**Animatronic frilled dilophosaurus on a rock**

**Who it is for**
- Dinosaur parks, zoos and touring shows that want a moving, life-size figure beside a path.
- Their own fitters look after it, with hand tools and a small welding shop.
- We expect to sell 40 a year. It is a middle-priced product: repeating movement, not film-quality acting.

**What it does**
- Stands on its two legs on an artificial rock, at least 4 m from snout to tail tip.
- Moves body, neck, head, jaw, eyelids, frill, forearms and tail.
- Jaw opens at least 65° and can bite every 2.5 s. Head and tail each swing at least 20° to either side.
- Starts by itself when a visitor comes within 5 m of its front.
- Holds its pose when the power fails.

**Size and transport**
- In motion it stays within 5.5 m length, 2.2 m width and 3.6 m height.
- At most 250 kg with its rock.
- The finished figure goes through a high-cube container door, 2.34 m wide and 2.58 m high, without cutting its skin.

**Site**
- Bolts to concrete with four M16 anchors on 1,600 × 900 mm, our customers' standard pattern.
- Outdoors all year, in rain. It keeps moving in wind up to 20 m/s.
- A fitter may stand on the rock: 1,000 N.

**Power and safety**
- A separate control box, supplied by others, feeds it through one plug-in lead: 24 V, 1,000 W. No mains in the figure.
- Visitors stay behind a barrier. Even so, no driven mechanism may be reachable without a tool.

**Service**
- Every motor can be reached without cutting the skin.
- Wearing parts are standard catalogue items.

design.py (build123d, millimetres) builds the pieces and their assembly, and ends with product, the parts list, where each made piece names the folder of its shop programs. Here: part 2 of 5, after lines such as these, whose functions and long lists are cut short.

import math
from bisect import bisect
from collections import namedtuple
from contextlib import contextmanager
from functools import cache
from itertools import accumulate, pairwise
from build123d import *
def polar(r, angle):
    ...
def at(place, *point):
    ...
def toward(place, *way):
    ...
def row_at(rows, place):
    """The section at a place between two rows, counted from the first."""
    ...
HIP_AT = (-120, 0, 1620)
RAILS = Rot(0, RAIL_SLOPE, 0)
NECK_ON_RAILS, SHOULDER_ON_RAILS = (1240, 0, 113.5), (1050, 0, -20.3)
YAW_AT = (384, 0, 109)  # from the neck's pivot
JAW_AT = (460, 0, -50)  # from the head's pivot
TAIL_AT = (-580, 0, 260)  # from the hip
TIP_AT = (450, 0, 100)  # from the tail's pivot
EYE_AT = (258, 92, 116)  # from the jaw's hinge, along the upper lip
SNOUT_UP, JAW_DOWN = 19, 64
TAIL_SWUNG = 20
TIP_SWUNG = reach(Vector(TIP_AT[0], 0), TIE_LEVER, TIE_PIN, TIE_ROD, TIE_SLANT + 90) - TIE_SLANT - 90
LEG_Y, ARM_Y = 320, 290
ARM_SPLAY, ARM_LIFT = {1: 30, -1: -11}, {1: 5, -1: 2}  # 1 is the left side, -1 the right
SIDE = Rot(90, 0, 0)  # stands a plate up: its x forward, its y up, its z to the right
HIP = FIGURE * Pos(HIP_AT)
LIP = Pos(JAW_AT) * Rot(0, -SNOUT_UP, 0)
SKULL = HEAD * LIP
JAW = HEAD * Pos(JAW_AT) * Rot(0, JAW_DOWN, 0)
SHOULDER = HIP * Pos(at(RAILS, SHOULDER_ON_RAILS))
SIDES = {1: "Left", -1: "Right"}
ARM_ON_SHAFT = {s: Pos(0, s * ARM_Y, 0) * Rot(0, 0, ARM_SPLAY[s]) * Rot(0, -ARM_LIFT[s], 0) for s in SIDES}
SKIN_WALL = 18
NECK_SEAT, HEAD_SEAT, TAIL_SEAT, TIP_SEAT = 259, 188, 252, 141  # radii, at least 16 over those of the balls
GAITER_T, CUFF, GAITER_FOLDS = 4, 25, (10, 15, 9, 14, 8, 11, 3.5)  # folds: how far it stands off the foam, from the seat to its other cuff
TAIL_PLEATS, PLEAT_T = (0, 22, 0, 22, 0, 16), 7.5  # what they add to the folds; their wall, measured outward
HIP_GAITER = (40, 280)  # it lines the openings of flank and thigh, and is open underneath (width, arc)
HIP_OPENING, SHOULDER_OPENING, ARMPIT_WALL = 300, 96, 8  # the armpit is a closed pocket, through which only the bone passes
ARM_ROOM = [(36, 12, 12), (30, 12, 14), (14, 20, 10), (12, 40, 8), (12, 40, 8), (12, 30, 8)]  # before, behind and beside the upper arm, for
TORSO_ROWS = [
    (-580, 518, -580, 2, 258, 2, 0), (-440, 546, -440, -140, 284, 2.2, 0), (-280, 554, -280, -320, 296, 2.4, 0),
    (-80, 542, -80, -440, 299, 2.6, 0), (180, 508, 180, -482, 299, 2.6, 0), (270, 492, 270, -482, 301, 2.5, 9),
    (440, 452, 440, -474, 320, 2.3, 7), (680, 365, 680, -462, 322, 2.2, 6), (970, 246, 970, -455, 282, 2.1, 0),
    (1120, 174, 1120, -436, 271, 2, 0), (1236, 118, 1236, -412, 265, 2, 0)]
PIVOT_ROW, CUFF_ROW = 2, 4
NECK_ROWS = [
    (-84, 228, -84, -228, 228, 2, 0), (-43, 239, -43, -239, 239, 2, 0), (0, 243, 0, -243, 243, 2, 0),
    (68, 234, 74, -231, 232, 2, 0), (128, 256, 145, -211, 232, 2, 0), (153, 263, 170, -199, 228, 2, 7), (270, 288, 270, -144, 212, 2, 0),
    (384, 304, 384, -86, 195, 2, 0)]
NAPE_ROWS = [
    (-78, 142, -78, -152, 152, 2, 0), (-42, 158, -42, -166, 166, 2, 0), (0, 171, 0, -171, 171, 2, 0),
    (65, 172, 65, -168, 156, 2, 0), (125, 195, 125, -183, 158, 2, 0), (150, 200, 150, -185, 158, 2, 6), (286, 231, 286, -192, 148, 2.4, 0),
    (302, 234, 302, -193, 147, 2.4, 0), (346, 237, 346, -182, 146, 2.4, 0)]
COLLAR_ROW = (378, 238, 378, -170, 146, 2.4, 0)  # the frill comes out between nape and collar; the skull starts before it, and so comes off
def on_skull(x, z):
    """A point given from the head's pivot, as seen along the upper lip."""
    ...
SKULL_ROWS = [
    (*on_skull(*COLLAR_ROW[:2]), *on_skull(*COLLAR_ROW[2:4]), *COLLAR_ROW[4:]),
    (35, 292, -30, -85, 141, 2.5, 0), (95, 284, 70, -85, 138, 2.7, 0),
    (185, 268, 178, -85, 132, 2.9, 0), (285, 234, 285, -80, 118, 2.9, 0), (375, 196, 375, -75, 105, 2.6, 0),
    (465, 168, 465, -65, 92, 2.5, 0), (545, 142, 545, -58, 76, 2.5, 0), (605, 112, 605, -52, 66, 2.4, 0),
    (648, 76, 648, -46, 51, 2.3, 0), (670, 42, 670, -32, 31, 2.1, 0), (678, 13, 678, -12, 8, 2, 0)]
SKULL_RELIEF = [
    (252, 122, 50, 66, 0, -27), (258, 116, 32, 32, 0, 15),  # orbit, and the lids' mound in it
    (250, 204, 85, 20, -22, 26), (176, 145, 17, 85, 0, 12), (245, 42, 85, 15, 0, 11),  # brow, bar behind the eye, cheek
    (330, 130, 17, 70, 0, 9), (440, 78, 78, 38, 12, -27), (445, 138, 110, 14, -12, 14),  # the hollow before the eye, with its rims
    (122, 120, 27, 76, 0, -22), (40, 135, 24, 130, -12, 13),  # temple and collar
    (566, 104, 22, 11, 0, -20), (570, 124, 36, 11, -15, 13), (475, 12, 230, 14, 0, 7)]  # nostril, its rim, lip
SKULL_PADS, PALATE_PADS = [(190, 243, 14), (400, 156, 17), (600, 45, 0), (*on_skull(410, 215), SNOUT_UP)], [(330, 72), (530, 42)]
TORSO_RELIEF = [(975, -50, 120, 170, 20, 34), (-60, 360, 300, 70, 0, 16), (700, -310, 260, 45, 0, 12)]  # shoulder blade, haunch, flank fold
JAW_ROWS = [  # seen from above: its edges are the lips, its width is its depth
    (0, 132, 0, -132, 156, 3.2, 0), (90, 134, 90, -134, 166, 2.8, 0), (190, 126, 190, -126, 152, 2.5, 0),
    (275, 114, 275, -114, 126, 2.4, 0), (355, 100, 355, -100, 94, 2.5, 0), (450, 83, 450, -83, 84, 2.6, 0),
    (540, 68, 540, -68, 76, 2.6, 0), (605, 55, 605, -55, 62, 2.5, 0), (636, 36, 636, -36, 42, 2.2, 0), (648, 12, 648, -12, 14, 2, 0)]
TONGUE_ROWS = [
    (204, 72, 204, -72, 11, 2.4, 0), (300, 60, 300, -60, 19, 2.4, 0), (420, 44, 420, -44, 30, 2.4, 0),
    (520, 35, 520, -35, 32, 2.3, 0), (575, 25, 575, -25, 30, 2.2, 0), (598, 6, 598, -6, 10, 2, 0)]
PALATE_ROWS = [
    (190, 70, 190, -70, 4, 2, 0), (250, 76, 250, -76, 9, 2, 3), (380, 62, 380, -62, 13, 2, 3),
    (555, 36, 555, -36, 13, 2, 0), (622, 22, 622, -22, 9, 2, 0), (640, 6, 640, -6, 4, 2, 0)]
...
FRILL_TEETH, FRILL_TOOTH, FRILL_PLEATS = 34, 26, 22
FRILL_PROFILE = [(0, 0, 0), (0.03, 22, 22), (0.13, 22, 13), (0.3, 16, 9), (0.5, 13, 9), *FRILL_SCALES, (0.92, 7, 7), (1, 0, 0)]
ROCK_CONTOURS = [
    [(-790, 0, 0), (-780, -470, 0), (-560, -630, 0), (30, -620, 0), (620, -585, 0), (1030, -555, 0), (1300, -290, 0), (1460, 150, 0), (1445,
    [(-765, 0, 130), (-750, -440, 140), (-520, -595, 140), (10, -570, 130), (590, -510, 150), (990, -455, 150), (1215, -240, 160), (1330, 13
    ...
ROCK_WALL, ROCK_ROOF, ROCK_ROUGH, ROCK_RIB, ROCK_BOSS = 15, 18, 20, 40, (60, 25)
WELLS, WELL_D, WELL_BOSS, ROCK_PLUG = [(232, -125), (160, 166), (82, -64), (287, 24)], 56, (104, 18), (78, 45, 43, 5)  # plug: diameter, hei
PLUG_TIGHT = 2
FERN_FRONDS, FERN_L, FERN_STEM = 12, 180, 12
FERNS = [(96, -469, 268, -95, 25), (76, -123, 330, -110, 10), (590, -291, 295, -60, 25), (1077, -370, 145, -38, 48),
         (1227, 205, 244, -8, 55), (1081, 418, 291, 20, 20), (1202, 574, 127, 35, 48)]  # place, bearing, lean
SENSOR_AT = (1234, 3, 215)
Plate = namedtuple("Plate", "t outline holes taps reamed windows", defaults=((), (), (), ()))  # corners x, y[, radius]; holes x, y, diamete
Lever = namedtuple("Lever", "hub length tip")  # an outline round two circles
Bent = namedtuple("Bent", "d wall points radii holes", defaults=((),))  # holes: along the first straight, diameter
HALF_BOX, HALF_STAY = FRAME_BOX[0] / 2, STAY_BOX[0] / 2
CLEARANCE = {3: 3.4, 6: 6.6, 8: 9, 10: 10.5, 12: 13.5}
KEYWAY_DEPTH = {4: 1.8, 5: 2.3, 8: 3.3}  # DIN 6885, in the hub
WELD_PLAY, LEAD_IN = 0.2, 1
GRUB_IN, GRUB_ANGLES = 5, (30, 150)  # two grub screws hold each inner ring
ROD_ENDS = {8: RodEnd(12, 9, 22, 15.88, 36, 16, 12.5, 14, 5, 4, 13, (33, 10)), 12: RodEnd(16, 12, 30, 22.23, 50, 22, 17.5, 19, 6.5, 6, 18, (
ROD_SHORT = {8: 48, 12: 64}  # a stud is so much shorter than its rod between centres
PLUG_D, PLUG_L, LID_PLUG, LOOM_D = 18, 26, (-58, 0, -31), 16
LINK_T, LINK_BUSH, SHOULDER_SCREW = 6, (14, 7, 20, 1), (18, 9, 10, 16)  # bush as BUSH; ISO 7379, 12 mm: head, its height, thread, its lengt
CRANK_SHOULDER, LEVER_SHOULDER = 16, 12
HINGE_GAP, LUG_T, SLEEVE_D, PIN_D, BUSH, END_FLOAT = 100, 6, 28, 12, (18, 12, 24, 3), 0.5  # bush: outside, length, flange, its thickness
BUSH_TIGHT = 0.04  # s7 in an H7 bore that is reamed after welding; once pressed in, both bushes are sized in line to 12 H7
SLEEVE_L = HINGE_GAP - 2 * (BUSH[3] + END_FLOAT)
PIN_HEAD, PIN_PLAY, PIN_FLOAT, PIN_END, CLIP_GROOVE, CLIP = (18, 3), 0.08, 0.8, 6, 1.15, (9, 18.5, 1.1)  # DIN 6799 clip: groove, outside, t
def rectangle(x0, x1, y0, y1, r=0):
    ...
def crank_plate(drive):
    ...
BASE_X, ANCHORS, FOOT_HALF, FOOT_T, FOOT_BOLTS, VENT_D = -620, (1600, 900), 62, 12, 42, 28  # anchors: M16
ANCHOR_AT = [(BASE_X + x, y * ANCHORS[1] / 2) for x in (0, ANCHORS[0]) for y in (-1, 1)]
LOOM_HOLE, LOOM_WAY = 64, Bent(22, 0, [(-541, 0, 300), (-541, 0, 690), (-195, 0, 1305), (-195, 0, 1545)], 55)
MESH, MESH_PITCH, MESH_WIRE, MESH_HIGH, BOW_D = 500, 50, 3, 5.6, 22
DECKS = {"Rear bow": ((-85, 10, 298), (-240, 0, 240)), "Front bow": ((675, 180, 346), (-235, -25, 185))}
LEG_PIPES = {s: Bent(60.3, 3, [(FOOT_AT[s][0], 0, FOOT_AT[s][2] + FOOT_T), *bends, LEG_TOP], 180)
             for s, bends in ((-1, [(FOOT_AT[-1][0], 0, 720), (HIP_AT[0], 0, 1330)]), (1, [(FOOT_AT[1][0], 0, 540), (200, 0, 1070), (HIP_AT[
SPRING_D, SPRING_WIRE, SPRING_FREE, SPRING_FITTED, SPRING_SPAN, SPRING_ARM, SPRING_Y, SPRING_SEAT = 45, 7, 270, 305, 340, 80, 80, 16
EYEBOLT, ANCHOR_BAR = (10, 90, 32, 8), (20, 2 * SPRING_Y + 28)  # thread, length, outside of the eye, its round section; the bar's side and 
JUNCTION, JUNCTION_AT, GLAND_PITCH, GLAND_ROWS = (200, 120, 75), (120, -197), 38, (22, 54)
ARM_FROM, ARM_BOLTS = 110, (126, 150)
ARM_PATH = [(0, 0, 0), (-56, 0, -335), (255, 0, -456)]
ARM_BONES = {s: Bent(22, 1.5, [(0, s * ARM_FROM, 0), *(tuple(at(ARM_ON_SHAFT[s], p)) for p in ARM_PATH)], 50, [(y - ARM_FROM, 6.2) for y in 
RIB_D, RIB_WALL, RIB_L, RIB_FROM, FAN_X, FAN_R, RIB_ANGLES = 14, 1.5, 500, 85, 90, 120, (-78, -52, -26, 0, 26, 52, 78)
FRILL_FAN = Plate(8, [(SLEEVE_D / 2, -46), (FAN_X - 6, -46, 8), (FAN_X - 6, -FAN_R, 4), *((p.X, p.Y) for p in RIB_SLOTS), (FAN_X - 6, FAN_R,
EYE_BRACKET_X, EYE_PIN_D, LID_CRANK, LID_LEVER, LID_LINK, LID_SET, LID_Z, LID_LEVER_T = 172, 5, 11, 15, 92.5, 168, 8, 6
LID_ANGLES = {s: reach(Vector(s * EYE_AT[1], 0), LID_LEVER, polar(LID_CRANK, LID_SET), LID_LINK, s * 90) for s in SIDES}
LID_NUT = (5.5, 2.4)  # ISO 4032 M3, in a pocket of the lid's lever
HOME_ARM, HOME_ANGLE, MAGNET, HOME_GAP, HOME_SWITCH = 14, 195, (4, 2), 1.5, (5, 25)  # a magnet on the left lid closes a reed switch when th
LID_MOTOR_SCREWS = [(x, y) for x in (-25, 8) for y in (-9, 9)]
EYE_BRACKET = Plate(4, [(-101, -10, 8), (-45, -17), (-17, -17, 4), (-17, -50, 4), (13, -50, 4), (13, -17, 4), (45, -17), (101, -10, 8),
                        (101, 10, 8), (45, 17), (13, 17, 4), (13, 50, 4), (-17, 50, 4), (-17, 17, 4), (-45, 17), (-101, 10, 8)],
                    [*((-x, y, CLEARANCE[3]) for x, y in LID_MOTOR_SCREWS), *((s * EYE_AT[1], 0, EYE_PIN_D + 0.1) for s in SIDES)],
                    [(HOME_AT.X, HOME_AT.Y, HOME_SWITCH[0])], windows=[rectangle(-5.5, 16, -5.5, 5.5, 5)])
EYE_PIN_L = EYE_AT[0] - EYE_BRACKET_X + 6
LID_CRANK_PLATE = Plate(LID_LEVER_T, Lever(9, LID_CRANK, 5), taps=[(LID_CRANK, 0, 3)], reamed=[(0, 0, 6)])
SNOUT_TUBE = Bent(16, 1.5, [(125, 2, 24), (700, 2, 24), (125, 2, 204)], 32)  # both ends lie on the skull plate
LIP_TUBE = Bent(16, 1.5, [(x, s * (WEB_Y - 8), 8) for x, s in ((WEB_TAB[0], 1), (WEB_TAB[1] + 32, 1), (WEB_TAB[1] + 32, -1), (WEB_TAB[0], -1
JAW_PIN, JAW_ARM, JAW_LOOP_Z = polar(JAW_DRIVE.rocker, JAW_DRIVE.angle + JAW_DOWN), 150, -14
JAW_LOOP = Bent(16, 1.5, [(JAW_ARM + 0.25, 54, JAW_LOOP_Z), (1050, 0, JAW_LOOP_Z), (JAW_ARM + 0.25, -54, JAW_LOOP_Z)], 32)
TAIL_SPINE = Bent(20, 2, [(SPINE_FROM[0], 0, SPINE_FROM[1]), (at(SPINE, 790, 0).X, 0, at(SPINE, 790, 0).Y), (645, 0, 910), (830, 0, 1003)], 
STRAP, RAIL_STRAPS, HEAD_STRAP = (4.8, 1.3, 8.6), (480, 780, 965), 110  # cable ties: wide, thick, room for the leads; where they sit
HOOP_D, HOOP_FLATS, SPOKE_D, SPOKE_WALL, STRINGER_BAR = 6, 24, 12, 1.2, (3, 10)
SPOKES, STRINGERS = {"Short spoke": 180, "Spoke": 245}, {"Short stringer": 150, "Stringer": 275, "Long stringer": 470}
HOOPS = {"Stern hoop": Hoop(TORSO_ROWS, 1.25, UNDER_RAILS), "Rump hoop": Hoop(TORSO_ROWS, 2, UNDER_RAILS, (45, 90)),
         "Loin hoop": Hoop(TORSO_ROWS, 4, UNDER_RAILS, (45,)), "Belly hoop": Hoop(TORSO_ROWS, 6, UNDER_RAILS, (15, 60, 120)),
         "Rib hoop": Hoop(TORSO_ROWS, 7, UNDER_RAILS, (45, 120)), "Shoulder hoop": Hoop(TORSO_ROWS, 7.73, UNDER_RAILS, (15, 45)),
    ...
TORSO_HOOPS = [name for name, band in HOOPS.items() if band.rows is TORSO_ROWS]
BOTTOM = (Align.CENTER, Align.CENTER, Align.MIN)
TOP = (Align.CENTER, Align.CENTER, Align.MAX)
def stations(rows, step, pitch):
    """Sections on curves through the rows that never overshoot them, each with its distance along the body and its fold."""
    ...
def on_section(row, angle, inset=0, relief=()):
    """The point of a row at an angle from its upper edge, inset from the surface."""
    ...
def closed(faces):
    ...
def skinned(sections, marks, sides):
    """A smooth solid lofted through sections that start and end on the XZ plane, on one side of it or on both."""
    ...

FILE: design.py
def flesh(rows, sides=(1, -1), step=120, pitch=60, around=6, relief=(), fade=False):
    """fade: the folds die out toward the upper and the lower edge."""
    found = stations(rows, step, pitch)
    shares = [min(1, (1.2 * math.sin(math.pi * k / around)) ** 6) if fade else 1 for k in range(around + 1)]
    sections = [[on_section(row, 180 * k / around, fold * share * (0.65 + 0.35 * math.sin(1.1 * k + 1.3 * i)), relief) for k, share in enumerate(shares)]
                for i, (_, row, fold) in enumerate(found)]
    return skinned(sections, [mark for mark, _, _ in found], sides)


def faceted(rings):
    """A solid of flat facets through closed rings of points; a last ring of one point closes it as a peak."""
    faces = [Face(Wire.make_polygon(ring)) for ring in (rings[0], rings[-1]) if len(ring) > 1]
    for a, b in pairwise(rings):
        for k in range(len(a)):
            corners = [(a[k - 1], a[k], b[0])] if len(b) == 1 else [(a[k - 1], a[k], b[k]), (a[k - 1], b[k], b[k - 1])]
            faces += [Face(Wire.make_polygon(three)) for three in corners]
    return closed(faces)


def ring(row, inset):
    return [on_section(row, (k + 0.5) * 360 / HOOP_FLATS, inset) for k in range(HOOP_FLATS)]


def room(rows, wall=SKIN_WALL, past=2):
    """The hollow inside a section of the body, running out past both ends."""
    rings = [ring(row, wall) for row in rows]
    for end, next_in in ((0, 1), (-1, -2)):
        way = (sum(rings[end], Vector()) - sum(rings[next_in], Vector())).normalized()
        rings[end] = [p + way * past for p in rings[end]]
    return faceted(rings)


def rod(start, way, length, d):
    return Solid.make_cylinder(d / 2, length, Plane(Vector(start), z_dir=way))


def block(x0, x1, y0, y1, z0, z1):
    return Solid.make_box(x1 - x0, y1 - y0, z1 - z0, Plane((x0, y0, z0)))


def prism(outline, y0, y1):
    """An outline in x and z, drawn out from y0 to y1."""
    return Solid.extrude(Face(Wire.make_polygon([(x, y0, z) for x, z in outline])), (0, y1 - y0, 0))


def spaced(outline, count):
    """So many points at even steps along an outline, both ends included."""
    points = [Vector(p) for p in outline]
    run = [0, *accumulate((b - a).length for a, b in pairwise(points))]
    spots = [(min(bisect(run, s := run[-1] * k / (count - 1)), len(run) - 1) - 1, s) for k in range(count)]
    return [points[i] + (points[i + 1] - points[i]) * ((s - run[i]) / (run[i + 1] - run[i])) for i, s in spots]


def carved(form):
    """A moulded piece from its form: the body that the mould's cavity gives, less the hollows that its core gives."""
    body, hollows = form
    with BuildPart() as piece:
        add(body)
        for hollow in hollows:
            add(hollow, mode=Mode.SUBTRACT)
    return piece.part


def spike(length, high, wide, curve):
    """A claw, horn or tooth along x that curves toward -z, with the peg by which it is glued in."""
    rows = [(length * t, high * f - curve * t * t, length * t, -high * f - curve * t * t, wide * f, 2, 0)
            for t, f in ((0, 1), (0.35, 0.9), (0.7, 0.55), (1, 0.12))]
    with BuildPart() as piece:
        add(flesh(rows, around=3))
        add(rod((0, 0, 0), (-1, 0, 0), PEG_L, PEG_D))
    return piece.part


def peg_hole(place):
    return rod(at(place, 1, 0, 0), toward(place, -1, 0, 0), PEG_L + 2, PEG_D + 0.3)


def leg_rows(side, outer):
    return [(front, z, back, z, out if outer else inner, 2.2, fold) for z, front, back, out, inner, fold in LEG_ROWS[side]]


TOES = {s: [Pos(FOOT_AT[s]) * Rot(0, 0, FOOT_TURN[s] + k * TOE_SPREAD) * Pos(TOE_ROOT, 0, 0) * Rot(90, 0, 0) for k in (-1, 0, 1)] for s in SIDES}
TOE_CLAW = Pos(TOE_ROWS[-1][0], FOOT_CLAW[1] + 4, 0) * Rot(-90, 0, 0)
DEWCLAW = {s: Pos(DEWCLAW_AT[s]) * Rot(0, 0, -s * 100) * Rot(0, 48, 0) for s in SIDES}
FINGERS = [Pos(PALM_AT) * Rot(0, PALM_DROOP, 0) * Pos(0, k * FINGER_PITCH, 0) * Rot(0, 0, k * FINGER_SPREAD) for k in (-1, 0, 1)]
FINGER_CLAW = Pos(FINGER_END) * Rot(0, FINGER_CURL, 0)
CRESTS = {s: LIP.inverse() * Pos(CREST_AT[0], s * CREST_AT[1], CREST_AT[2]) * Rot(-s * CREST_LEAN, 0, 0) for s in SIDES}
BROW_HORN_AT = {s: Pos(158, s * 92, 216) * Rot(-s * 40, 0, 0) * Rot(0, -122, 0) for s in SIDES}
NOSE_HORN_AT = Pos(556, 0, 118) * Rot(0, -66, 0)


def lobe_body(side):
    """Half the thickness of a frill lobe, pleated from the root to the rim."""
    edge = [(-110, 330), (-40, 620), (150, 880), *FRILL_RIM, (-90, -720), (-130, -420)]
    sections = []
    for k, p in enumerate(spaced(edge, 2 * FRILL_PLEATS + 1)):
        way = (p - Vector(-70, 0)).normalized()
        root, rim = Vector(-70, 0) + way * 100, p + way * 70
        sections.append([Vector((q := root + (rim - root) * t).X, thick[k % 2], q.Y) for t, *thick in FRILL_PROFILE])
    return skinned(sections, range(len(sections)), (side,))


def lobe_outline():
    rim = spaced(FRILL_RIM, 2 * FRILL_TEETH + 1)
    teeth = [p + (rim[k + 1] - rim[k - 1]).normalized().rotate(Axis.Z, -90) * FRILL_TOOTH if k % 2 else p for k, p in enumerate(rim)]
    return [*FRILL_TOP, *((p.X, p.Y) for p in teeth), *FRILL_BOTTOM, *FRILL_NOTCH]


def rock_body(wall=0, roof=0):
    """The outside, or with a wall and a roof the hollow within it."""
    def inset(contour, drop):
        points = [Vector(p) for p in contour]
        return [p - Vector(0, 0, 1).cross(a - b).normalized() * wall - Vector(0, 0, drop) for a, p, b in zip([points[-1], *points], points, [*points[1:], points[0]])]

    contours = [inset(contour, roof * share) for contour, share in zip(ROCK_CONTOURS, (0.1, 0.3, 0.7, 1, 1, 1))]
    fine = [[a + (b - a) * (i / 5) for a, b in pairwise([*c, c[0]]) for i in range(5)] for c in contours]
    levels = [fine[0], *(level for a, b in pairwise(fine[:3]) for level in ([(p + q) / 2 for p, q in zip(a, b)], b)), *fine[3:]]
    middle = sum(fine[-1], Vector()) / len(fine[-1])
    for j, level in enumerate(levels[:5]):  # crags on the flanks
        for k, p in enumerate(level):
            out = Vector(p.X - middle.X, p.Y - middle.Y).normalized()
            level[k] = p + out * (ROCK_ROUGH * math.sin(k * k * 0.9 + j * 0.6)) + Vector(0, 0, ROCK_ROUGH * math.sin(k * 1.3 + j * j * 2.1) * bool(j))
    return faceted([*levels, [middle + Vector(0, 0, ROCK_ROUGH)]])


def socket(place, r):
    """The round seat, along -x, of a gaiter's cuff."""
    arc = [polar(r, angle) for angle in (89, 120, 150)]
    profile = [Edge.make_three_point_arc(*arc), *Wire.make_polygon([arc[2], (arc[2].X, 0), (arc[0].X, 0), arc[0]], False).edges()]
    return place * Rot(45, 0, 0) * Solid.revolve(Face(Wire(profile)), 360, Axis.X)


def row_plane(row):
    """In the middle of a row, with x to the left and z along the body."""
    up = Vector(row[0] - row[2], 0, row[1] - row[3])
    return Plane(((row[0] + row[2]) / 2, 0, (row[1] + row[3]) / 2), x_dir=(0, 1, 0), z_dir=Vector(0, 1, 0).cross(up)).location


def gaiter_body(rows, seat, swung, pleats, inset=0):
    """swung: how far the section on which it lies is turned in its seat."""
    rim, edge = Rot(0, 0, -swung) * row_plane(rows[PIVOT_ROW]), math.sqrt(seat ** 2 - CUFF ** 2)
    sections = [(rim * Pos(0, 0, -CUFF), edge, edge), (rim, seat, seat)]
    for k, off in enumerate((*GAITER_FOLDS, GAITER_FOLDS[-1]), 1):
        share = min(k / len(GAITER_FOLDS), 1)
        row = row_at(rows, PIVOT_ROW + (CUFF_ROW - PIVOT_ROW) * share + (k > len(GAITER_FOLDS)))
        middle, slant = Pos(row_plane(row).position * share), swung * share * (1 - share)
        pleat = pleats[k - 1] - (PLEAT_T - GAITER_T) * bool(inset) if k <= len(pleats) else 0
        sections.append((middle * Rot(0, 0, swung * (share - 1)) * middle.inverse() * row_plane(row), row[4] + off + slant + pleat, math.dist(row[:2], row[2:4]) / 2 + off))
    with BuildPart() as shape:
        for place, wide, high in sections:
            with BuildSketch(place):
                Ellipse(wide - inset, high - inset)
        loft(ruled=True)
    return shape.part


def pouch(gap=0):
    r, y = POUCH_R + gap, POUCH_Y + gap
    half = [(0, y), (r - 40, y), (r - 12, y - 22), (r, y - 50)]
    return Rot(0, -90, 0) * Solid.revolve(Face(Wire.make_polygon([*half, *((a, -b) for a, b in half[::-1])])), 360, Axis.Y)


def corners(points, radii):
    """For each bend of a path: where it starts, its middle, where it ends, its angle and its radius."""
    points, out = [Vector(p) for p in points], []
    for k, (a, b, c) in enumerate(zip(points, points[1:], points[2:])):
        u, v, r = (b - a).normalized(), (c - b).normalized(), radii[k] if isinstance(radii, list) else radii
        half = math.radians(u.get_angle(v)) / 2
        out.append((b - u * r * math.tan(half), b + (v - u).normalized() * r * (1 / math.cos(half) - 1), b + v * r * math.tan(half), u.get_angle(v), r))
    return out


def swept(spec, d):
    bends = corners(spec.points, spec.radii)
    ends = [Vector(spec.points[0]), *(p for b in bends for p in (b[0], b[2])), Vector(spec.points[-1])]
    path = Wire([*(Edge.make_line(a, b) for a, b in zip(ends[::2], ends[1::2])), *(Edge.make_three_point_arc(*b[:3]) for b in bends)])
    across = (ends[1] - ends[0]).cross(ends[2] - ends[1])
    return Solid.sweep(Face(Wire.make_circle(d / 2, Plane(ends[0], x_dir=across, z_dir=ends[1] - ends[0]))), path)


HOOK_PADS = {"skull": [Pos(x, 0, z) * Rot(0, slope, 0) * Rot(-90, 0, 0) for x, z, slope in SKULL_PADS], "palate": [Pos(p) for p in PALATE_PADS]}
ROOMS = {"torso": TORSO_ROWS, "neck": NECK_ROWS, "nape": NAPE_ROWS[:-1]}


def pockets(cover, side=1):
    long, wide, deep = HOOK_PAD
    return [place * block(-long / 2 - 0.5, long / 2 + 0.5, -wide / 2 - 0.5, wide / 2 + 0.5, -1, deep) for place in HOOK_PADS[cover] if side > 0]


def section_body(section, sides):
    if section == "torso":
        return flesh(TORSO_ROWS, sides, 130, 95, 12, TORSO_RELIEF, True)
    return flesh(NECK_ROWS if section == "neck" else NAPE_ROWS, sides, pitch=55, around=8, fade=True)


def hatch_place(name):
    """On its rim, with z outward."""
    level = HATCHES[name].level
    return Pos(0, 0, level) * Rot(180 * (level < 0), 0, 0)


def hatch_cut(name, inset=0):
    hatch = HATCHES[name]
    return block(hatch.start + inset, hatch.end - inset, -400, 400, max(inset, 0), 200)


def hatchways(section):
    """The openings of a section: the outer half of its wall is cut to the hatch's size, the inner half stays as a ledge."""
    inner_half = room(ROOMS[section], SKIN_WALL / 2)
    return [cut for name, hatch in HATCHES.items() if hatch.section == section
            for cut in (hatch_place(name) * hatch_cut(name, -HATCH_PLAY) - inner_half, hatch_place(name) * hatch_cut(name, HATCH_LAP))]


def tab_places(name):
    """Each tab of a hatch: its hoop, and its place on the hoop's rod, with x along the foam and z outward."""
    hatch, out = HATCHES[name], []
    for band, way in hatch.tabs.items():
        rows, place = HOOPS[band][:2]
        here, there = (ring(row_at(rows, place + step), SKIN_WALL + HOOP_D / 2) for step in (0, way / 10))
        for k in (flat + HOOP_FLATS // 2 * (hatch.level < 0) for flat in hatch.flats):
            along = there[k] + there[k - 1] - here[k] - here[k - 1]
            outward = (along * way).cross(here[k] - here[k - 1])
            out.append((band, Plane((here[k] + here[k - 1]) / 2, (here[k] - here[k - 1]).cross(outward) * way, outward).location))
    return out


def hatch_form(name):
    """One under the body has a drain."""
    hatch, back = HATCHES[name], hatch_place(name).inverse()
    _, sleeve, deep, flange, _ = HATCH_WASHER
    holes = [back * place * rod((TAB_REACH, 0, z), (0, 0, 1), 40, d) for _, place in tab_places(name) for z, d in ((-5, sleeve + 0.5), (HOOP_D / 2 + deep, flange + 1))]
    if hatch.level < 0:
        holes.append(rod(((hatch.start + hatch.end) / 2 - 30, 0, 0), (0, 0, 1), 200, DRAIN_D))
    ledge = (back * room(ROOMS[hatch.section], SKIN_WALL / 2) & Pos(0, 0, -1) * hatch_cut(name, -1)) - hatch_cut(name, HATCH_LAP + HATCH_PLAY)
    return (hatch_cut(name) & (back * section_body(hatch.section, (1, -1)))).cut(*holes), [back * room(ROOMS[hatch.section]), ledge]


def armpit(side, wall=0):
    rows = [(a + before + wall, b + (12 + wall) * (k < 2), c - behind - wall, d + (12 + wall) * (k < 2), w + beside + wall, 2, 0)
            for k, ((a, b, c, d, w, _, _), (before, behind, beside)) in enumerate(zip(ARM_ROWS, ARM_ROOM))]
    return HIP.inverse() * SHOULDER * ARM_ON_SHAFT[side] * flesh(rows, around=4)


def torso_form(side):
    bone = rod(at(RAILS, SHOULDER_ON_RAILS) + Vector(0, side * ARM_FROM, 0), (0, side, 0), ARM_Y, ARM_BONES[side].d + 1)
    body = section_body("torso", (side,)).cut(armpit(side), bone, rod((0, side * 150, 0), (0, side, 0), 250, HIP_OPENING), *hatchways("torso"))
    return body, [room(TORSO_ROWS) - armpit(side, ARMPIT_WALL), socket(Pos(at(RAILS, NECK_ON_RAILS)), NECK_SEAT), socket(Pos(TAIL_AT) * Rot(0, 0, 180), TAIL_SEAT),
                  block(-SLIT / 2, SLIT / 2, -400, 400, -600, 0)]


def neck_form(side):
    return section_body("neck", (side,)).cut(*hatchways("neck")), [room(NECK_ROWS), socket(Pos(YAW_AT), HEAD_SEAT)]


def mouth():
    """What the head gives up to the open jaw, seen along the upper lip."""
    throat = polar(160, -JAW_DOWN - 93)
    return prism([(0, 0), (800, 0), (800, -400), on_skull(JAW_AT[0] + throat.X, -300), on_skull(JAW_AT[0] + throat.X, JAW_AT[2] + throat.Y)], -200, 200)


def head_rooms():
    """The hollows round the jaw's drive and the frill's hinges, seen along the upper lip."""
    brain = [on_skull(298, -78), on_skull(385, -78), (-40, -85), (-12, -88), (-14, -140), (140, -140), (140, 8), (205, 8), (205, 215), (90, 245), on_skull(298, 185)]
    return [prism(brain, -75, 75), prism([on_skull(*p[:2]) for p in rectangle(297, 388, -48, 98)], -114, 114)]


def fan_slot(side):
    return prism([p[:2] for p in rectangle(*FAN_SLOT)], side * 60, side * 200)


def nape_form(side):
    return section_body("nape", (side,)).cut(LIP * mouth(), fan_slot(side), *hatchways("nape")), [room(ROOMS["nape"]), *(LIP * hollow for hollow in head_rooms())]


def collar_form(side):
    return flesh([NAPE_ROWS[-1], COLLAR_ROW], (side,), around=8).cut(LIP * mouth(), fan_slot(side)), [LIP * hollow for hollow in head_rooms()]


def throat_form():
    return pouch() & mouth(), head_rooms()[:1]


def tail_form(side):
    rise = math.degrees(math.atan2(TAIL_ROWS[-1][2] - TAIL_ROWS[-1][0], TAIL_ROWS[-1][1] - TAIL_ROWS[-1][3]))
    return flesh(TAIL_ROWS, (side,), pitch=75, around=8), [room(TAIL_ROWS), socket(Pos(TIP_AT) * Rot(0, -rise, 0), TIP_SEAT)]


def tip_form(side):
    return flesh(TIP_ROWS, (side,)), [room(TIP_ROWS[:8]), swept(TAIL_SPINE, TAIL_SPINE.d + 0.2)]


# Each gaiter: the rows that it lies on, its seat, how far they are turned in it, and the bodies that it joins.
GAITERS = {"neck": (NECK_ROWS, NECK_SEAT, 0, "neck", "torso"), "head": (NAPE_ROWS, HEAD_SEAT, 0, "head", "neck"),
           "tail": (TAIL_ROWS, TAIL_SEAT, TAIL_SWUNG, "tail", "torso"), "tip": (TIP_ROWS, TIP_SEAT, TIP_SWUNG, "tail tip", "tail")}


def gaiter_form(joint, side):
    shape = *GAITERS[joint][:3], TAIL_PLEATS if (joint, side) == ("tail", 1) else ()
    return gaiter_body(*shape) & block(-400, 400, min(0, side * 400), max(0, side * 400), -400, 400), [gaiter_body(*shape, GAITER_T)]


def crest_seat(side):
    start, end, half = CREST_SEAT
    edge = Vector(half, CREST_FOOT) + polar(100, CREST_LEAN)
    section = [(start, side * y, z) for y, z in ((-half, CREST_FOOT), (half, CREST_FOOT), (edge.X, edge.Y), (-half, edge.Y))]
    return CRESTS[side] * Solid.extrude(Face(Wire.make_polygon(section)), (end - start, 0, 0))


def web_slit(side):
    return Pos(0, side * (WEB_Y + WEB_T / 2), 0) * block(WEB_TAB[0] - 2, WEB_TAB[1] + 2, -WEB_T / 2 - 0.1, WEB_T / 2 + 0.1, -1, WEB_TAB[2] + 1)


def cover_posts():
    """Each post to which the skull's cover is screwed: its piece, its length and its place, with z to the left."""
    return [(piece, length, Pos(foot) * Rot(-90, 0, 0)) for piece, (length, feet) in COVER_POSTS.items() for foot in feet]


def post_holes(side):
    """What the cover, which is the left half, gives up to each post and to its washer's sleeve and flange."""
    _, sleeve, deep, flange, _ = HATCH_WASHER
    return [place * rod((0, 0, start), (0, 0, 1), end - start, d) for _, length, place in cover_posts() if side > 0
            for start, end, d in ((-12, length, COVER_POST_D + 0.5), (length - 1, length + 40, sleeve + 0.5), (length + deep, length + 60, flange + 1))]


def skull_form(side):
    body = flesh(SKULL_ROWS, (side,), 19, around=22, relief=SKULL_RELIEF) - mouth()
    x, y, z = EYE_AT
    body = body.cut(crest_seat(side), NOSE_HORN_AT * block(0, 60, -NOSE_HORN[2], NOSE_HORN[2], -NOSE_HORN[1], NOSE_HORN[1]), peg_hole(NOSE_HORN_AT),
                    BROW_HORN_AT[side] * rod((0, 0, 0), (1, 0, 0), 60, 2 * BROW_HORN[1]), peg_hole(BROW_HORN_AT[side]), *pockets("palate", side), *post_holes(side))
    lip = WEB_Y + WEB_T + 0.5
    hollows = [*head_rooms(), block(WEB_TAB[0] - 4, LIP_TUBE.points[1][0] + 10, -lip, lip, -1, 20),
               block(60, EYE_BRACKET_X + 38, -95, 95, 10, z - 12),  # what rain passes the eyes falls through here, short of the motor
               prism([(200, 24), (500, 24), (500, 85), (200, 180)], -38, 38), swept(SNOUT_TUBE, SNOUT_TUBE.d + 0.2),
               block(EYE_BRACKET_X - 32, EYE_BRACKET_X + 27, -110, 110, z - 25, z + 25), block(EYE_BRACKET_X, x, -y - 7, y + 7, z - 7, z + 7),
               Pos(x, 0, z) * Rot(0, 45, 0) * Solid.revolve(Face(Wire([*Wire.make_polygon([(LID_R + 2, side * y), (LID_R + 2, -side), (0, -side), (0, side * (y + LID_R + 2))], False).edges(),
                                                        Edge.make_tangent_arc((LID_R + 2, side * y), (0, side), (0, side * (y + LID_R + 2)))])), 360, Axis.Y)]
    return body, [*hollows, *pockets("skull", side)]


def jaw_form():
    """It lies on its side: y is up."""
    pocket = [(100, -61), (175, -64), (520, -42), (560, -22), (560, 22), (520, 42), (175, 64), (100, 61)]
    body = flesh(JAW_ROWS, (-1,), 80, around=8)
    return body, [SIDE.inverse() * pouch(POUCH_GAP), prism(pocket, JAW_LOOP_Z - JAW_LOOP.d / 2, 1),
                  block(90, JAW_ARM + 2, -26, 1, -60, 60), prism([(90, -45), (300, -35), (300, 35), (90, 45)], -75, 1), *(SIDE * web_slit(s) for s in SIDES),
                  *(rod((x - DRAIN_D, 0, 0), (0, -1, 0), 200, DRAIN_D) for x in (300, 560))]


def leg_form(side, outer):
    way = side if outer else -side
    rows = leg_rows(side, outer)
    body = flesh(rows, (way,), 34, 30, 10, LEG_RELIEF[side]) if outer else flesh(rows, (way,), 130, 30)
    body = body.cut(*(toe * block(0, 120, -5, TOE_ROWS[0][4], -34, 34) for toe in TOES[side]))
    hollows = [swept(LEG_PIPES[side], LEG_PIPES[side].d + 0.2), foot_room(side, -1, FOOT_T + 3), *([swept(LOOM_WAY, LOOM_WAY.d)] if side < 0 else [])]
    if outer:
        return body, [*hollows, room(rows[1:11])]
    hip = [rod((0, -100, 0), (0, 1, 0), 200, HIP_OPENING), block(-600, 0, -100, 100, 20, 20 + SLIT)]
    return body.cut(*(Pos(HIP_AT) * tool for tool in hip), finger_seat(DEWCLAW[side])), [*hollows, room(rows[5:11])]


def foot_room(side, low, high):
    half = FOOT_HALF + 0.1
    return Pos(FOOT_AT[side]) * block(-half, half, -half, half, low, high)


def finger_seat(place):
    return place * rod((FINGER_ROWS[0][0], 0, 0), (1, 0, 0), 70, 2 * FINGER_ROWS[0][4] + 2)


def arm_form(side):
    body = flesh(ARM_ROWS, (side,), pitch=24, around=5).cut(*(finger_seat(f) for f in FINGERS))
    return body, [swept(Bent(0, 0, ARM_PATH, ARM_BONES[1].radii), ARM_BONES[1].d + 0.2)]


def inner_arm_form(side):
    body, hollows = arm_form(-side)
    return body - rod((-side * ARM_SPLAY[side] / 2, -100, -15), (0, 1, 0), 200, SHOULDER_OPENING), hollows


def lobe_form(side):
    ribs = [rod(at(r := Pos(FAN_X, 0, 0) * Rot(0, -a, 0), RIB_FROM - 1, 0, 0), toward(r, 1, 0, 0), RIB_L + 2, RIB_D + 0.2) for a in RIB_ANGLES]
    fan = [(40, -47), (FAN_X - 14, -47), *((FAN_X + p.X, p.Y) for p in (polar(FAN_R + 5, a) for a in range(-95, 96, 19))), (FAN_X - 14, 47), (40, 47)]
    return lobe_body(side) & prism(lobe_outline(), -50, 50), [prism(fan, -FRILL_FAN.t / 2, FRILL_FAN.t / 2), *ribs]


def crest_form():
    return flesh(CREST_ROWS, pitch=48, around=6, fade=True) - block(-50, 500, -50, 50, -100, CREST_FOOT), []


def toe_form():
    return flesh(TOE_ROWS, (1,), pitch=25, around=4), [peg_hole(TOE_CLAW)]


def finger_form():
    return flesh(FINGER_ROWS, pitch=18, around=3), [peg_hole(FINGER_CLAW)]


def tongue_form():
    return flesh(TONGUE_ROWS, (1,), 70, relief=[(360, 0, 190, 12, 0, -7)]), []


def tooth_spots(arch, sizes):
    """Each tooth of a jaw: its piece, and its place along and across the gum."""
    names = {name[0]: name for name in TEETH}
    return [(names[size], p.X, s * p.Y) for s in SIDES for size, p in zip(sizes, spaced(arch, len(sizes)))]


def gum(arch, sizes, start):
    near = [(Vector(arch[min(k + 1, len(arch) - 1)]) - Vector(arch[max(k - 1, 0)])).normalized() for k in range(len(arch))]
    rim = [(start, WEB_Y, 0), (WEB_REACH, WEB_Y, 0), *((x - w.Y * GUM_RIM, y + w.X * GUM_RIM, 25) for (x, y), w in zip(arch, near))]
    return Plate(GUM_T, [*((x, -y, r) for x, y, r in rim), *rim[::-1]], [(x, y, PEG_D + 0.3) for _, x, y in tooth_spots(arch, sizes)])


LOWER_GUM = gum(LOWER_ARCH, LOWER_TEETH, GULLET_TO + 1.5)


def palate_form():
    """It lies upside down."""
    return plate(gum(UPPER_ARCH, UPPER_TEETH, GULLET_FROM + 1.5)) + Pos(0, 0, GUM_T) * SIDE * flesh(PALATE_ROWS, (1,), pitch=44, around=4), []


FERN_AT = [Pos(x, y, z) * Rot(0, 0, bearing) * Rot(0, lean, 0) for x, y, z, bearing, lean in FERNS]
WELL_AT = [Pos(x, y, z) * Rot(0, 0, downhill) for (x, y), (z, downhill) in zip(ANCHOR_AT, WELLS)]
SENSOR = Pos(SENSOR_AT) * Rot(0, 90, 0)


def rock_form():
    """Ribs under its roof stand on the decks, and bosses hold what is set into it."""
    feet = [Pos(0, s * LEG_Y, 0) * foot_room(s, -100, 100) for s in SIDES]
    seats = [place * tool for place, d in (*((f, FERN_STEM) for f in FERN_AT), (SENSOR, 18))
             for tool in (rod((0, 0, -2 * ROCK_BOSS[1]), (0, 0, 1), 60, d + 0.2), rod((0, 0, 0), (0, 0, 1), 60, 44))]
    wells = [well * rod((0, 0, z), (0, 0, 1), 200, d) for well in WELL_AT for z, d in ((0, ROCK_PLUG[0] - PLUG_TIGHT), (-WELL_BOSS[1] - 1, WELL_D))]
    loom = [block(-900, BASE_X - 40, -LEG_Y - 50, -LEG_Y + 50, -1, 150), rod((FOOT_AT[-1][0] - FOOT_HALF - LOOM_HOLE / 2 + 4, -LEG_Y, 200), (0, 0, 1), 200, LOOM_HOLE)]
    bosses = [place * rod((0, 0, -deep), (0, 0, 1), 300, d) for places, (d, deep) in ((WELL_AT, WELL_BOSS), ((*FERN_AT, SENSOR), ROCK_BOSS)) for place in places]
    ribs = [Pos(top) * block(-MESH / 2, MESH / 2, y - ROCK_RIB / 2, y + ROCK_RIB / 2, 0, 200)
            for top, _ in DECKS.values() for y in range(MESH_PITCH - MESH // 2, MESH // 2, 2 * MESH_PITCH)]
    return rock_body().cut(*feet, *seats, *wells, *loom), [rock_body(ROCK_WALL, ROCK_ROOF).cut(*bosses, *ribs)]


def plug_form():
    d, high, slope, lead = ROCK_PLUG
    profile = [(0, 0, -lead), (d / 2 - lead / 2, 0, -lead), (d / 2, 0, 0), (d / 2 - 1, 0, 2 * high), (0, 0, 2 * high)]
    return Solid.revolve(Face(Wire.make_polygon(profile)), 360, Axis.Z) - Pos(0, 0, high) * Rot(0, slope, 0) * block(-d, d, -d, d, 0, d), []

# ======================================================================== kinds of steel piece
def flat(outline):
    """A face inside an outline whose corners may have a radius."""
    if isinstance(outline, Lever):
        angle = math.degrees(math.acos((outline.hub - outline.tip) / outline.length))
        a, b = polar(outline.hub, angle), Vector(outline.length, 0) + polar(outline.tip, angle)
        face = Face(Wire([Edge.make_line(b, a), Edge.make_three_point_arc(a, (-outline.hub, 0), (a.X, -a.Y)), Edge.make_line((a.X, -a.Y), (b.X, -b.Y)),
                          Edge.make_three_point_arc((b.X, -b.Y), (outline.length + outline.tip, 0), b)]))
    else:
        points = [p[:2] for p in outline]
        bends = corners([points[-1], *points, points[0]], [p[2] if len(p) > 2 else 0 for p in outline])
        face = Face(Wire([edge for a, b in pairwise([*bends, bends[0]])
                          for edge in ([Edge.make_three_point_arc(*a[:3])] if a[4] else []) + [Edge.make_line(a[2], b[0])]]))
    return face if face.normal_at().Z > 0 else -face


def plate(spec):
    with BuildPart() as piece:
        with BuildSketch() as blank:
            add(flat(spec.outline))
            for window in spec.windows:
                add(flat(window), mode=Mode.SUBTRACT)
            for x, y, d in (*spec.holes, *spec.taps, *spec.reamed):
                with Locations((x, y)):
                    Circle(d / 2, mode=Mode.SUBTRACT)
        extrude(blank.sketch, amount=spec.t)
    return piece.part


def keyway_to(motor):
    return motor.shaft / 2 + KEYWAY_DEPTH[motor.key]


def key_turn(drive):
    """The keyway points at the crank's pin, or aside where the throw leaves no room for it."""
    return 90 if drive.crank < 20 else 0


def crank(drive):
    m = drive.motor
    with BuildPart() as piece:
        add(plate(crank_plate(drive)))
        with Locations(Rot(0, 0, key_turn(drive))):
            Box(keyway_to(m), m.key, m.crank_t, align=(Align.MIN, Align.CENTER, Align.MIN), mode=Mode.SUBTRACT)
        add(rod((0, 0, m.crank_t / 2), (-1, 0, 0), 30, 6), mode=Mode.SUBTRACT)  # for the set screw
    return piece.part


def tube(spec):
    wide, high, wall = spec.section
    with BuildPart() as piece:
        with BuildSketch(Plane.YZ.offset(-high)):
            RectangleRounded(wide, high, 1.5 * wall)
            RectangleRounded(wide - 2 * wall, high - 2 * wall, 0.5 * wall, mode=Mode.SUBTRACT)
        extrude(amount=spec.length + 2 * high)
        for x, bevel, keep in zip((0, spec.length), spec.bevels, (Keep.TOP, Keep.BOTTOM)):
            split(bisect_by=Plane((x, 0, 0), z_dir=(1, 0, -math.tan(math.radians(bevel)))), keep=keep)
        for x, axis, d, walls in spec.holes:
            way = Vector(0, axis == "Y", axis == "Z")
            add(rod(Vector(x, 0, 0) + way * 50, -way, 50 * walls, d), mode=Mode.SUBTRACT)
    return piece.part


def first_bend(spec):
    """The way toward which a bent piece first turns."""
    a, b, c = (Vector(p) for p in spec.points[:3])
    return (b - a).cross(c - b).cross(b - a).normalized()


def bent(spec):
    with BuildPart() as piece:
        add(swept(spec, spec.d))
        if spec.wall:
            add(swept(spec, spec.d - 2 * spec.wall), mode=Mode.SUBTRACT)
        for along, d in spec.holes:
            spot = Vector(spec.points[0]) + (Vector(spec.points[1]) - Vector(spec.points[0])).normalized() * along
            add(rod(spot - Vector(spec.d, 0, 0), (1, 0, 0), 2 * spec.d, d), mode=Mode.SUBTRACT)
    return piece.part


def shaft(spec):
    with BuildPart() as piece:
        for (_, start), (d, end) in pairwise([(0, 0), *spec.steps]):
            with Locations((0, 0, (start + end) / 2), (0, 0, -(start + end) / 2)):
                Cylinder(d / 2, end - start)
        ends = piece.edges().filter_by(GeomType.CIRCLE).sort_by(Axis.Z)
        chamfer([ends[0], ends[-1]], LEAD_IN)
        for z, d in spec.cross:
            add(rod((-30, 0, z), (1, 0, 0), 60, d), mode=Mode.SUBTRACT)
    return piece.part


def hoop_place(name):
    return row_plane(row_at(*HOOPS[name][:2]))


def hoop_corners(name):
    return ring(row_at(*HOOPS[name][:2]), SKIN_WALL + HOOP_D / 2)


def hoop(name):
    """One length of rod all round the inside of the foam; its ends meet at the bottom."""
    points = [at(hoop_place(name).inverse(), p) for p in hoop_corners(name)]
    points = points[HOOP_FLATS // 2:] + points[:HOOP_FLATS // 2]
    return Bent(HOOP_D, 0, [(-WELD_PLAY, points[0].Y, 0), *((p.X, p.Y, 0) for p in points), (WELD_PLAY, points[0].Y, 0)], 30)


def spoke_place(name, side):
    """It lies against the hoop, the left one before it and the right one behind, with z inward from the hoop."""
    slope, height, above = HOOPS[name].face
    beside = hoop_place(name) * Pos(0, 0, side * (HOOP_D + SPOKE_D) / 2)
    on_frame = Rot(0, -slope, 0) * beside
    level = (height + above * SPOKE_D / 2 - on_frame.position.Z) / toward(on_frame, 0, 1, 0).Z
    wide = next(a[0] + (b[0] - a[0]) * (level - a[1]) / (b[1] - a[1]) for a, b in pairwise(hoop(name).points) if b[1] <= level < a[1])
    return beside * Pos(side * (wide + HOOP_D / 6), level, 0) * Rot(0, -90 * side, 0)


def stringer_place(before, name, angle):
    """It lies flat on the inside of two hoops, with x inward and z aft; those of neighbouring bays pass each other. Gives its place and its span."""
    k, share = round(angle * HOOP_FLATS / 360), math.copysign(1.3, angle) * (-1) ** list(HOOPS).index(name)
    thick, wide = STRINGER_BAR
    flats = [((c[k - 1] + c[k]) / 2, (c[k] - c[k - 1]).normalized()) for c in (hoop_corners(before), hoop_corners(name))]
    a, b = (middle + run * share * wide * (name in TORSO_HOOPS) for middle, run in flats)
    inward = (a - b).cross(flats[0][1] + flats[1][1]).normalized()
    off = (HOOP_D + thick + wide * abs(flats[0][1].dot(inward))) / 2
    return Plane(b, inward, a - b).location * Pos(off, 0, -HOOP_D / 2), (b - a).length


# ======================================================================== kinds of bought piece
def cap_screw(d, length):
    head, key = {3: (5.5, 2.5), 6: (10, 5), 8: (13, 6), 12: (18, 10), 14: (21, 12)}[d]  # ISO 4762
    with BuildPart() as screw:
        Cylinder(head / 2, d, align=BOTTOM)
        Cylinder(d / 2, length, align=TOP)
        with BuildSketch(Plane.XY.offset(d)):
            RegularPolygon(key / 2, 6, major_radius=False)
        extrude(amount=-0.55 * d, mode=Mode.SUBTRACT)
    return screw.part


def shoulder_screw(length):
    head, high, d, threaded = SHOULDER_SCREW
    with BuildPart() as screw:
        Cylinder(d / 2, threaded, align=TOP)
        Cylinder((PIN_D - 0.04) / 2, length, align=BOTTOM)
        with Locations((0, 0, length)):
            Cylinder(head / 2, high, align=BOTTOM)
        with BuildSketch(Plane.XY.offset(length + high)):
            RegularPolygon(3, 6, major_radius=False)
        extrude(amount=-0.55 * high, mode=Mode.SUBTRACT)
    return screw.part


def flanged_bush(outside, length, flange, thick):
    with BuildPart() as bush:
        Cylinder(flange / 2, thick, align=BOTTOM)
        Cylinder((outside + BUSH_TIGHT) / 2, length - thick, align=TOP)
        Hole(PIN_D / 2)
    return bush.part


def set_screw(d, length):
    with BuildPart() as screw:
        Cylinder(d / 2, length, align=TOP)
        chamfer(screw.edges().sort_by(Axis.Z)[0], d / 10)
        with BuildSketch():
            RegularPolygon(d / 4, 6, major_radius=False)
        extrude(amount=-0.4 * length, mode=Mode.SUBTRACT)
    return screw.part


def nut(d, flats, high):
    with BuildPart() as piece:
        with BuildSketch():
            RegularPolygon(flats / 2, 6, major_radius=False)
            Circle(d / 2, mode=Mode.SUBTRACT)
        extrude(amount=high)
    return piece.part


def stud(d, centres):
    with BuildPart() as piece:
        Cylinder(d / 2, centres - ROD_SHORT[d], align=TOP)
    return piece.part


def collar(bore, outside, high):
    with BuildPart() as piece:
        Cylinder(outside / 2, high, align=BOTTOM)
        Hole(bore / 2)
    return piece.part


def stringer(name):
    with BuildPart() as piece:
        Box(*STRINGER_BAR, STRINGERS[name], align=BOTTOM)
    return piece.part


def block_housing(b):
    """The shaft lies along z, the foot toward -y."""
    with BuildPart() as housing:
        with BuildSketch(Plane.XZ.offset(b.high)):
            RectangleRounded(b.long, b.wide, 0.3 * b.wide)
            with Locations((-b.pitch / 2, 0), (b.pitch / 2, 0)):
                SlotOverall(*b.slot, mode=Mode.SUBTRACT)
        extrude(amount=-b.foot)
        with BuildSketch():
            Circle(b.hub)
            Polygon((-1.1 * b.hub, 5 - b.high), (1.1 * b.hub, 5 - b.high), (b.hub, 0), (-b.hub, 0), align=None)
        extrude(amount=b.body / 2, both=True)
        add(rod((0, 0, 0), (1, 1.2, 0), b.hub + 7, 6))  # grease nipple
        with Locations((0, 0, b.body / 2), (0, 0, -b.body / 2)):
            Cylinder(b.hub - 9, 9, mode=Mode.SUBTRACT)  # the seals lie deep
        Hole(b.rim / 2 + 0.05)
    return housing.part


def grub_seats(b):
    return [Pos(0, 0, b.ring - b.short - GRUB_IN) * Rot(0, 0, angle) * Rot(0, 90, 0) for angle in GRUB_ANGLES]


def block_ring(b):
    with BuildPart() as inner:
        with Locations((0, 0, -b.short)):
            Cylinder(b.rim / 2, b.ring, align=BOTTOM)
        Hole(b.bore / 2)
        for seat in grub_seats(b):
            add(seat * rod((0, 0, 0), (0, 0, 1), b.rim, 6), mode=Mode.SUBTRACT)
    return inner.part


def rod_end(d):
    """The bolt lies along z, the shank along x."""
    e = ROD_ENDS[d]
    with BuildPart() as body:
        Cylinder(e.head / 2, e.eye)
        add(rod((e.long, 0, 0), (-1, 0, 0), e.long - (e.ball + e.head) / 4, e.neck))
        with BuildSketch(Plane.YZ.offset(e.long)):
            RegularPolygon(e.flats / 2, 6, major_radius=False)
        extrude(amount=-e.hexagon)
        add(rod((e.long, 0, 0), (-1, 0, 0), e.thread, d), mode=Mode.SUBTRACT)
        Sphere(e.ball / 2 + 0.03, mode=Mode.SUBTRACT)
    return body.part


def rod_ball(d):
    e = ROD_ENDS[d]
    with BuildPart() as ball:
        Sphere(e.ball / 2)
        Box(e.head, e.head, e.wide, mode=Mode.INTERSECT)
        Hole(d / 2)
    return ball.part


def motor_plug(m):
    return Vector(m.box / 2 + 10, m.box / 4, -m.deep / 2)


def motor_screws(m):
    return [polar(m.pcd / 2, (k + 0.5) * 360 / m.screws) for k in range(m.screws)]


def gearmotor(m):
    """Its face lies on z = 0, the shaft points up and the can along x."""
    axis = Vector(0, -m.worm, -m.can / 2 - 1)
    with BuildPart() as case:
        Cylinder(m.box / 2, m.deep, align=TOP)  # the wheel's housing, with the park switch under its cover
        chamfer(case.edges().sort_by(Axis.Z)[0], 5)
        Cylinder(m.shaft, m.plate + 4, align=BOTTOM)  # pilot
        add(rod(axis - Vector(m.box / 2 - 5, 0), (1, 0, 0), m.box, m.can / 2))  # the worm's housing
        add(rod(axis + Vector(m.box / 2 + 2, 0), (1, 0, 0), m.long - m.box / 2 - 2, m.can))
        add(rod(motor_plug(m), (-1, 0, 0), PLUG_L, PLUG_D))  # keyed four-pin plug
        with Locations((0, 0, 5 - m.deep)):
            Cylinder(m.shaft / 2 + 0.03, 2 * m.deep, align=BOTTOM, mode=Mode.SUBTRACT)
        with Locations(*motor_screws(m)):
            Cylinder(m.screw / 2, 2 * m.screw, align=TOP, mode=Mode.SUBTRACT)
    return case.part


def motor_shaft(m):
    with BuildPart() as output:
        with Locations((0, 0, 5 - m.deep)):
            Cylinder(m.shaft / 2 - 0.01, m.deep - 5 + m.crank_z + m.crank_t, align=BOTTOM)
        chamfer(output.edges().sort_by(Axis.Z)[-1], 0.5)
        with Locations((0, 0, m.crank_z)):
            Cylinder(m.shaft / 2 + 2, 3, align=TOP)  # the shoulder on which the crank stops
            Box(keyway_to(m) - 0.3, m.key - 0.04, m.crank_t - 1, align=(Align.MIN, Align.CENTER, Align.MIN))  # key
    return output.part


def clevis_pin(grip):
    with BuildPart() as pin:
        Cylinder(PIN_HEAD[0] / 2, PIN_HEAD[1], align=BOTTOM)
        Cylinder((PIN_D - PIN_PLAY) / 2, grip + PIN_END, align=TOP)
        chamfer(pin.edges().sort_by(Axis.Z)[0], LEAD_IN)
        add(Pos(0, 0, -grip - PIN_FLOAT - CLIP_GROOVE) * collar(CLIP[0], PIN_D + 1, CLIP_GROOVE), mode=Mode.SUBTRACT)
    return pin.part


def eyelid(side):
    """It turns about z on the eye's pin; x is the figure's left, y is up."""
    centre, pin = EYE_AT[0] - EYE_BRACKET_X, polar(LID_LEVER, LID_ANGLES[side])
    with BuildPart() as lid:
        with BuildSketch(Plane.XZ.rotated((0, 0, LID_OPEN if side > 0 else 180 - LID_OPEN - LID_ARC))):
            with Locations((0, centre)):
                Circle(LID_R)
                Circle(LID_R - LID_T, mode=Mode.SUBTRACT)
            with Locations((3, centre)):
                Rectangle(LID_R, 2 * LID_R, align=(Align.MIN, Align.CENTER), mode=Mode.INTERSECT)
        revolve(axis=Axis.Z, revolution_arc=LID_ARC)
        add(rod((0, 0, EYE_BRACKET.t + END_FLOAT), (0, 0, 1), centre - EYE_R - EYE_BRACKET.t - END_FLOAT, 10))  # hub
        add(Pos(0, 0, LID_Z) * Rot(0, 0, LID_ANGLES[side]) * plate(Plate(LID_LEVER_T, Lever(6, LID_LEVER, 5.5), [(LID_LEVER, 0, 3.2)])))
        if side > 0:
            flag = Pos(0, 0, LID_Z) * Rot(0, 0, HOME_ANGLE)
            add(flag * plate(Plate(LID_LEVER_T - 1, Lever(5.5, HOME_ARM, 4.5), [])))
            add(flag * rod((HOME_ARM, 0, 0), (0, 0, 1), MAGNET[1], MAGNET[0] + 0.3), mode=Mode.SUBTRACT)
        Hole(EYE_PIN_D / 2 + 0.2)
        with BuildSketch(Plane((pin.X, pin.Y, LID_Z))):
            RegularPolygon((LID_NUT[0] + 0.3) / 2, 6, major_radius=False)
        extrude(amount=LID_NUT[1] + 0.4, mode=Mode.SUBTRACT)  # the nut's pocket
    return lid.part


# ======================================================================== pieces
def make_hinge_sleeve():
    with BuildPart() as sleeve:
        Cylinder(SLEEVE_D / 2, SLEEVE_L)
        Hole(BUSH[0] / 2)
        chamfer(sleeve.edges().filter_by(GeomType.CIRCLE), LEAD_IN / 2)
    return sleeve.part


def make_eyelid_crank():
    with BuildPart() as piece:
        add(plate(LID_CRANK_PLATE))
        add(rod((0, 0, LID_LEVER_T / 2), (-1, 0, 0), 20, 3), mode=Mode.SUBTRACT)  # for the set screw
    return piece.part


def tapped_post(length):
    with BuildPart() as post:
        Cylinder(COVER_POST_D / 2, length, align=BOTTOM)
        with Locations((0, 0, length)):
            Cylinder(3, COVER_POST_TAP, align=TOP, mode=Mode.SUBTRACT)
    return post.part


def make_skull_post():
    return tapped_post(COVER_POSTS["Skull post"][0])


def make_snout_post():
    return tapped_post(COVER_POSTS["Snout post"][0])


def make_eye_pin():
    with BuildPart() as pin:
        Cylinder(EYE_PIN_D / 2, EYE_PIN_L, align=BOTTOM)
    return pin.part


WEB_CORNERS = [polar(WEB_REACH, -JAW_DOWN), polar(WEB_WAIST, (SNOUT_UP - JAW_DOWN) / 2), polar(WEB_REACH, SNOUT_UP)]
GULLET_EDGES = at(SKULL, GULLET_FROM, 0, 0), at(JAW, GULLET_TO, 0, 0)
GULLET = Plate(WEB_T, rectangle(0, round((GULLET_EDGES[1] - GULLET_EDGES[0]).length, 1), -WEB_Y, WEB_Y, 1))


def make_cheek_web():
    start, end, deep = WEB_TAB
    upper, lower = ([Vector(x, y * s).rotate(Axis.Z, lip) for x, y in ((start, 0), (start, deep), (end, deep), (end, 0))] for s, lip in ((1, SNOUT_UP), (-1, -JAW_DOWN)))
    with BuildPart() as web:
        with BuildSketch():
            with BuildLine():
                Polyline(WEB_CORNERS[2], *upper[::-1], (0, 0), *lower, WEB_CORNERS[0])
                ThreePointArc(*WEB_CORNERS)
            make_face()
        extrude(amount=WEB_T)
    return web.part


def make_left_neck_gaiter():
    return carved(gaiter_form("neck", 1))


def make_right_neck_gaiter():
    return carved(gaiter_form("neck", -1))


def make_left_head_gaiter():
    return carved(gaiter_form("head", 1))


def make_right_head_gaiter():
    return carved(gaiter_form("head", -1))


def make_left_tail_gaiter():
    return carved(gaiter_form("tail", 1))


def make_right_tail_gaiter():
    return carved(gaiter_form("tail", -1))


def make_left_tip_gaiter():
    return carved(gaiter_form("tip", 1))


def make_right_tip_gaiter():
    return carved(gaiter_form("tip", -1))


def make_hip_gaiter():
    wide, arc = HIP_GAITER
    with BuildPart() as band:
        with BuildSketch(Plane.XZ):
            with Locations((HIP_OPENING / 2, 0)):
                Rectangle(WEB_T, wide, align=(Align.MAX, Align.MIN))
        revolve(axis=Axis.Z, revolution_arc=arc)
    return band.part


def make_eye():
    with BuildPart() as eye:
        Sphere(EYE_R)
        with Locations((0, 0, EYE_PIN_L + EYE_BRACKET_X - EYE_AT[0])):
            Cylinder(EYE_PIN_D / 2 + 0.05, 2 * EYE_R, align=TOP, mode=Mode.SUBTRACT)
        with BuildSketch(Plane(Rot(0, -70, 0)).offset(EYE_R - 3)):
            Ellipse(2, 8)
        extrude(amount=4, mode=Mode.SUBTRACT)  # the slit of the pupil
    return eye.part


def make_bush():
    return flanged_bush(*BUSH)


def make_link_bush():
    return flanged_bush(*LINK_BUSH)


def make_clip():
    with BuildPart() as clip:
        add(collar(*CLIP))
        Box(CLIP[1], 0.85 * CLIP[0], 3 * CLIP[2], align=(Align.MIN, Align.CENTER, Align.CENTER), mode=Mode.SUBTRACT)
    return clip.part


def make_flange_bolt():
    with BuildPart() as bolt:  # DIN 6921 M10 x 25
        Cylinder(11.15, 2, align=BOTTOM)
        Cylinder(5, 25, align=TOP)
        with BuildSketch():
            RegularPolygon(7.5, 6, major_radius=False)
        extrude(amount=9.2)
    return bolt.part


def make_eyelid_motor():
    with BuildPart() as case:
        with Locations((-8.5, 0)):
            Box(46, 32, 25, align=TOP)
        fillet(case.edges().filter_by(Axis.Z), 3)
        Cylinder(5, 0.8, align=BOTTOM)
        add(rod((-31.5, 0, -12.5), (-1, 0, 0), 31, 24.4))
        add(rod(LID_PLUG, (0, 0, 1), 10, 8))
        Cylinder(3.03, 44, mode=Mode.SUBTRACT)
        with Locations(*LID_MOTOR_SCREWS):
            Cylinder(1.5, 5, align=TOP, mode=Mode.SUBTRACT)
    return case.part


def make_eyelid_motor_shaft():
    with BuildPart() as output:
        with Locations((0, 0, -22)):
            Cylinder(2.99, 36, align=BOTTOM)
        with Locations((-5.5, 0, 3)):
            Box(6, 6, 12, align=BOTTOM, mode=Mode.SUBTRACT)  # flat
    return output.part


def make_link_screw():
    with BuildPart() as screw:
        Cylinder(1.5, 6, align=TOP)
        Cylinder(2, 6, align=BOTTOM)
        with Locations((0, 0, 6)):
            Cylinder(3.5, 3, align=BOTTOM)
        with BuildSketch(Plane.XY.offset(9)):
            RegularPolygon(1, 6, major_radius=False)
        extrude(amount=-1.5, mode=Mode.SUBTRACT)
    return screw.part


def make_crank_screw():
    return shoulder_screw(CRANK_SHOULDER)


def make_lever_screw():
    return shoulder_screw(LEVER_SHOULDER)


def make_balance_spring():
    """As stretched along z from its bar, which lies along y."""
    mean = (SPRING_D - SPRING_WIRE) / 2
    near, far = SPRING_D / 2 - SPRING_WIRE - SPRING_SEAT / 2, SPRING_FITTED - SPRING_SEAT / 2 - SPRING_D / 2 + SPRING_WIRE
    with BuildPart() as spring:
        add(Pos(0, 0, near + mean - 2) * collar(SPRING_D - 2 * SPRING_WIRE, SPRING_D, far - near - 2 * (mean - 2)))
        for z, way in ((near, 1), (far, -1)):
            add(Pos(0, 0, z) * SIDE * Rot(0, 0, 90 * way - 15) * Solid.make_torus(mean, SPRING_WIRE / 2, major_angle=265))
            add(rod((0, -mean, z + way * (mean + 2)), (0, 1, 0), 2 * mean, SPRING_WIRE - 1))  # the last turn crosses over to the hook
    return spring.part


def make_eyebolt():
    d, length, eye, section = EYEBOLT
    with BuildPart() as bolt:
        Torus((eye - section) / 2, section / 2, rotation=(0, 90, 0))
        add(rod((0, 0, length), (0, 0, -1), length - (eye - section) / 2 + 1, d))
    return bolt.part


def make_anchor_bar():
    side, length = ANCHOR_BAR
    with BuildPart() as bar:
        Box(side, side, length)
        with Locations((0, 0, SPRING_Y), (0, 0, -SPRING_Y)):
            Cylinder(CLEARANCE[10] / 2, side, rotation=(0, 90, 0), mode=Mode.SUBTRACT)
    return bar.part


def make_home_switch():
    with BuildPart() as switch:
        Cylinder(HOME_SWITCH[0] / 2, HOME_SWITCH[1], align=TOP)
    return switch.part


def make_hook_pad():
    with BuildPart() as pair:
        Box(*HOOK_PAD, align=BOTTOM)
    return pair.part


def make_hatch_washer():
    bore, sleeve, deep, flange, thick = HATCH_WASHER
    with BuildPart() as washer:
        Cylinder(flange / 2, thick, align=BOTTOM)
        Cylinder(sleeve / 2, deep, align=TOP)
        Hole(bore / 2)
    return washer.part


def make_cable_tie():
    """Closed round a frame tube along z and the leads on its -x face."""
    wide, thick, leads = STRAP
    inside = rectangle(-HALF_BOX - leads, HALF_BOX, -HALF_BOX, HALF_BOX, 3)
    with BuildPart() as tie:
        add(plate(Plate(wide, rectangle(-HALF_BOX - leads - thick, HALF_BOX + thick, -HALF_BOX - thick, HALF_BOX + thick, 3 + thick), [], windows=[inside])))
        with Locations((0, HALF_BOX + 3.5, wide / 2)):
            Box(8, 6, 8)  # ratchet head
    return tie.part


def make_magnet():
    with BuildPart() as magnet:
        Cylinder(MAGNET[0] / 2, MAGNET[1], align=BOTTOM)
    return magnet.part


LEADS = {"tail": 8, "eyelids": 5, "body": 10, "jaw": 8, "neck": 10, "frill": 8, "arms": 8, "head": 8}  # diameters, gland by gland
GLANDS = {name: Vector((k // 2 - 1) * GLAND_PITCH, JUNCTION[1] / 2, GLAND_ROWS[k % 2]) for k, name in enumerate(LEADS)}
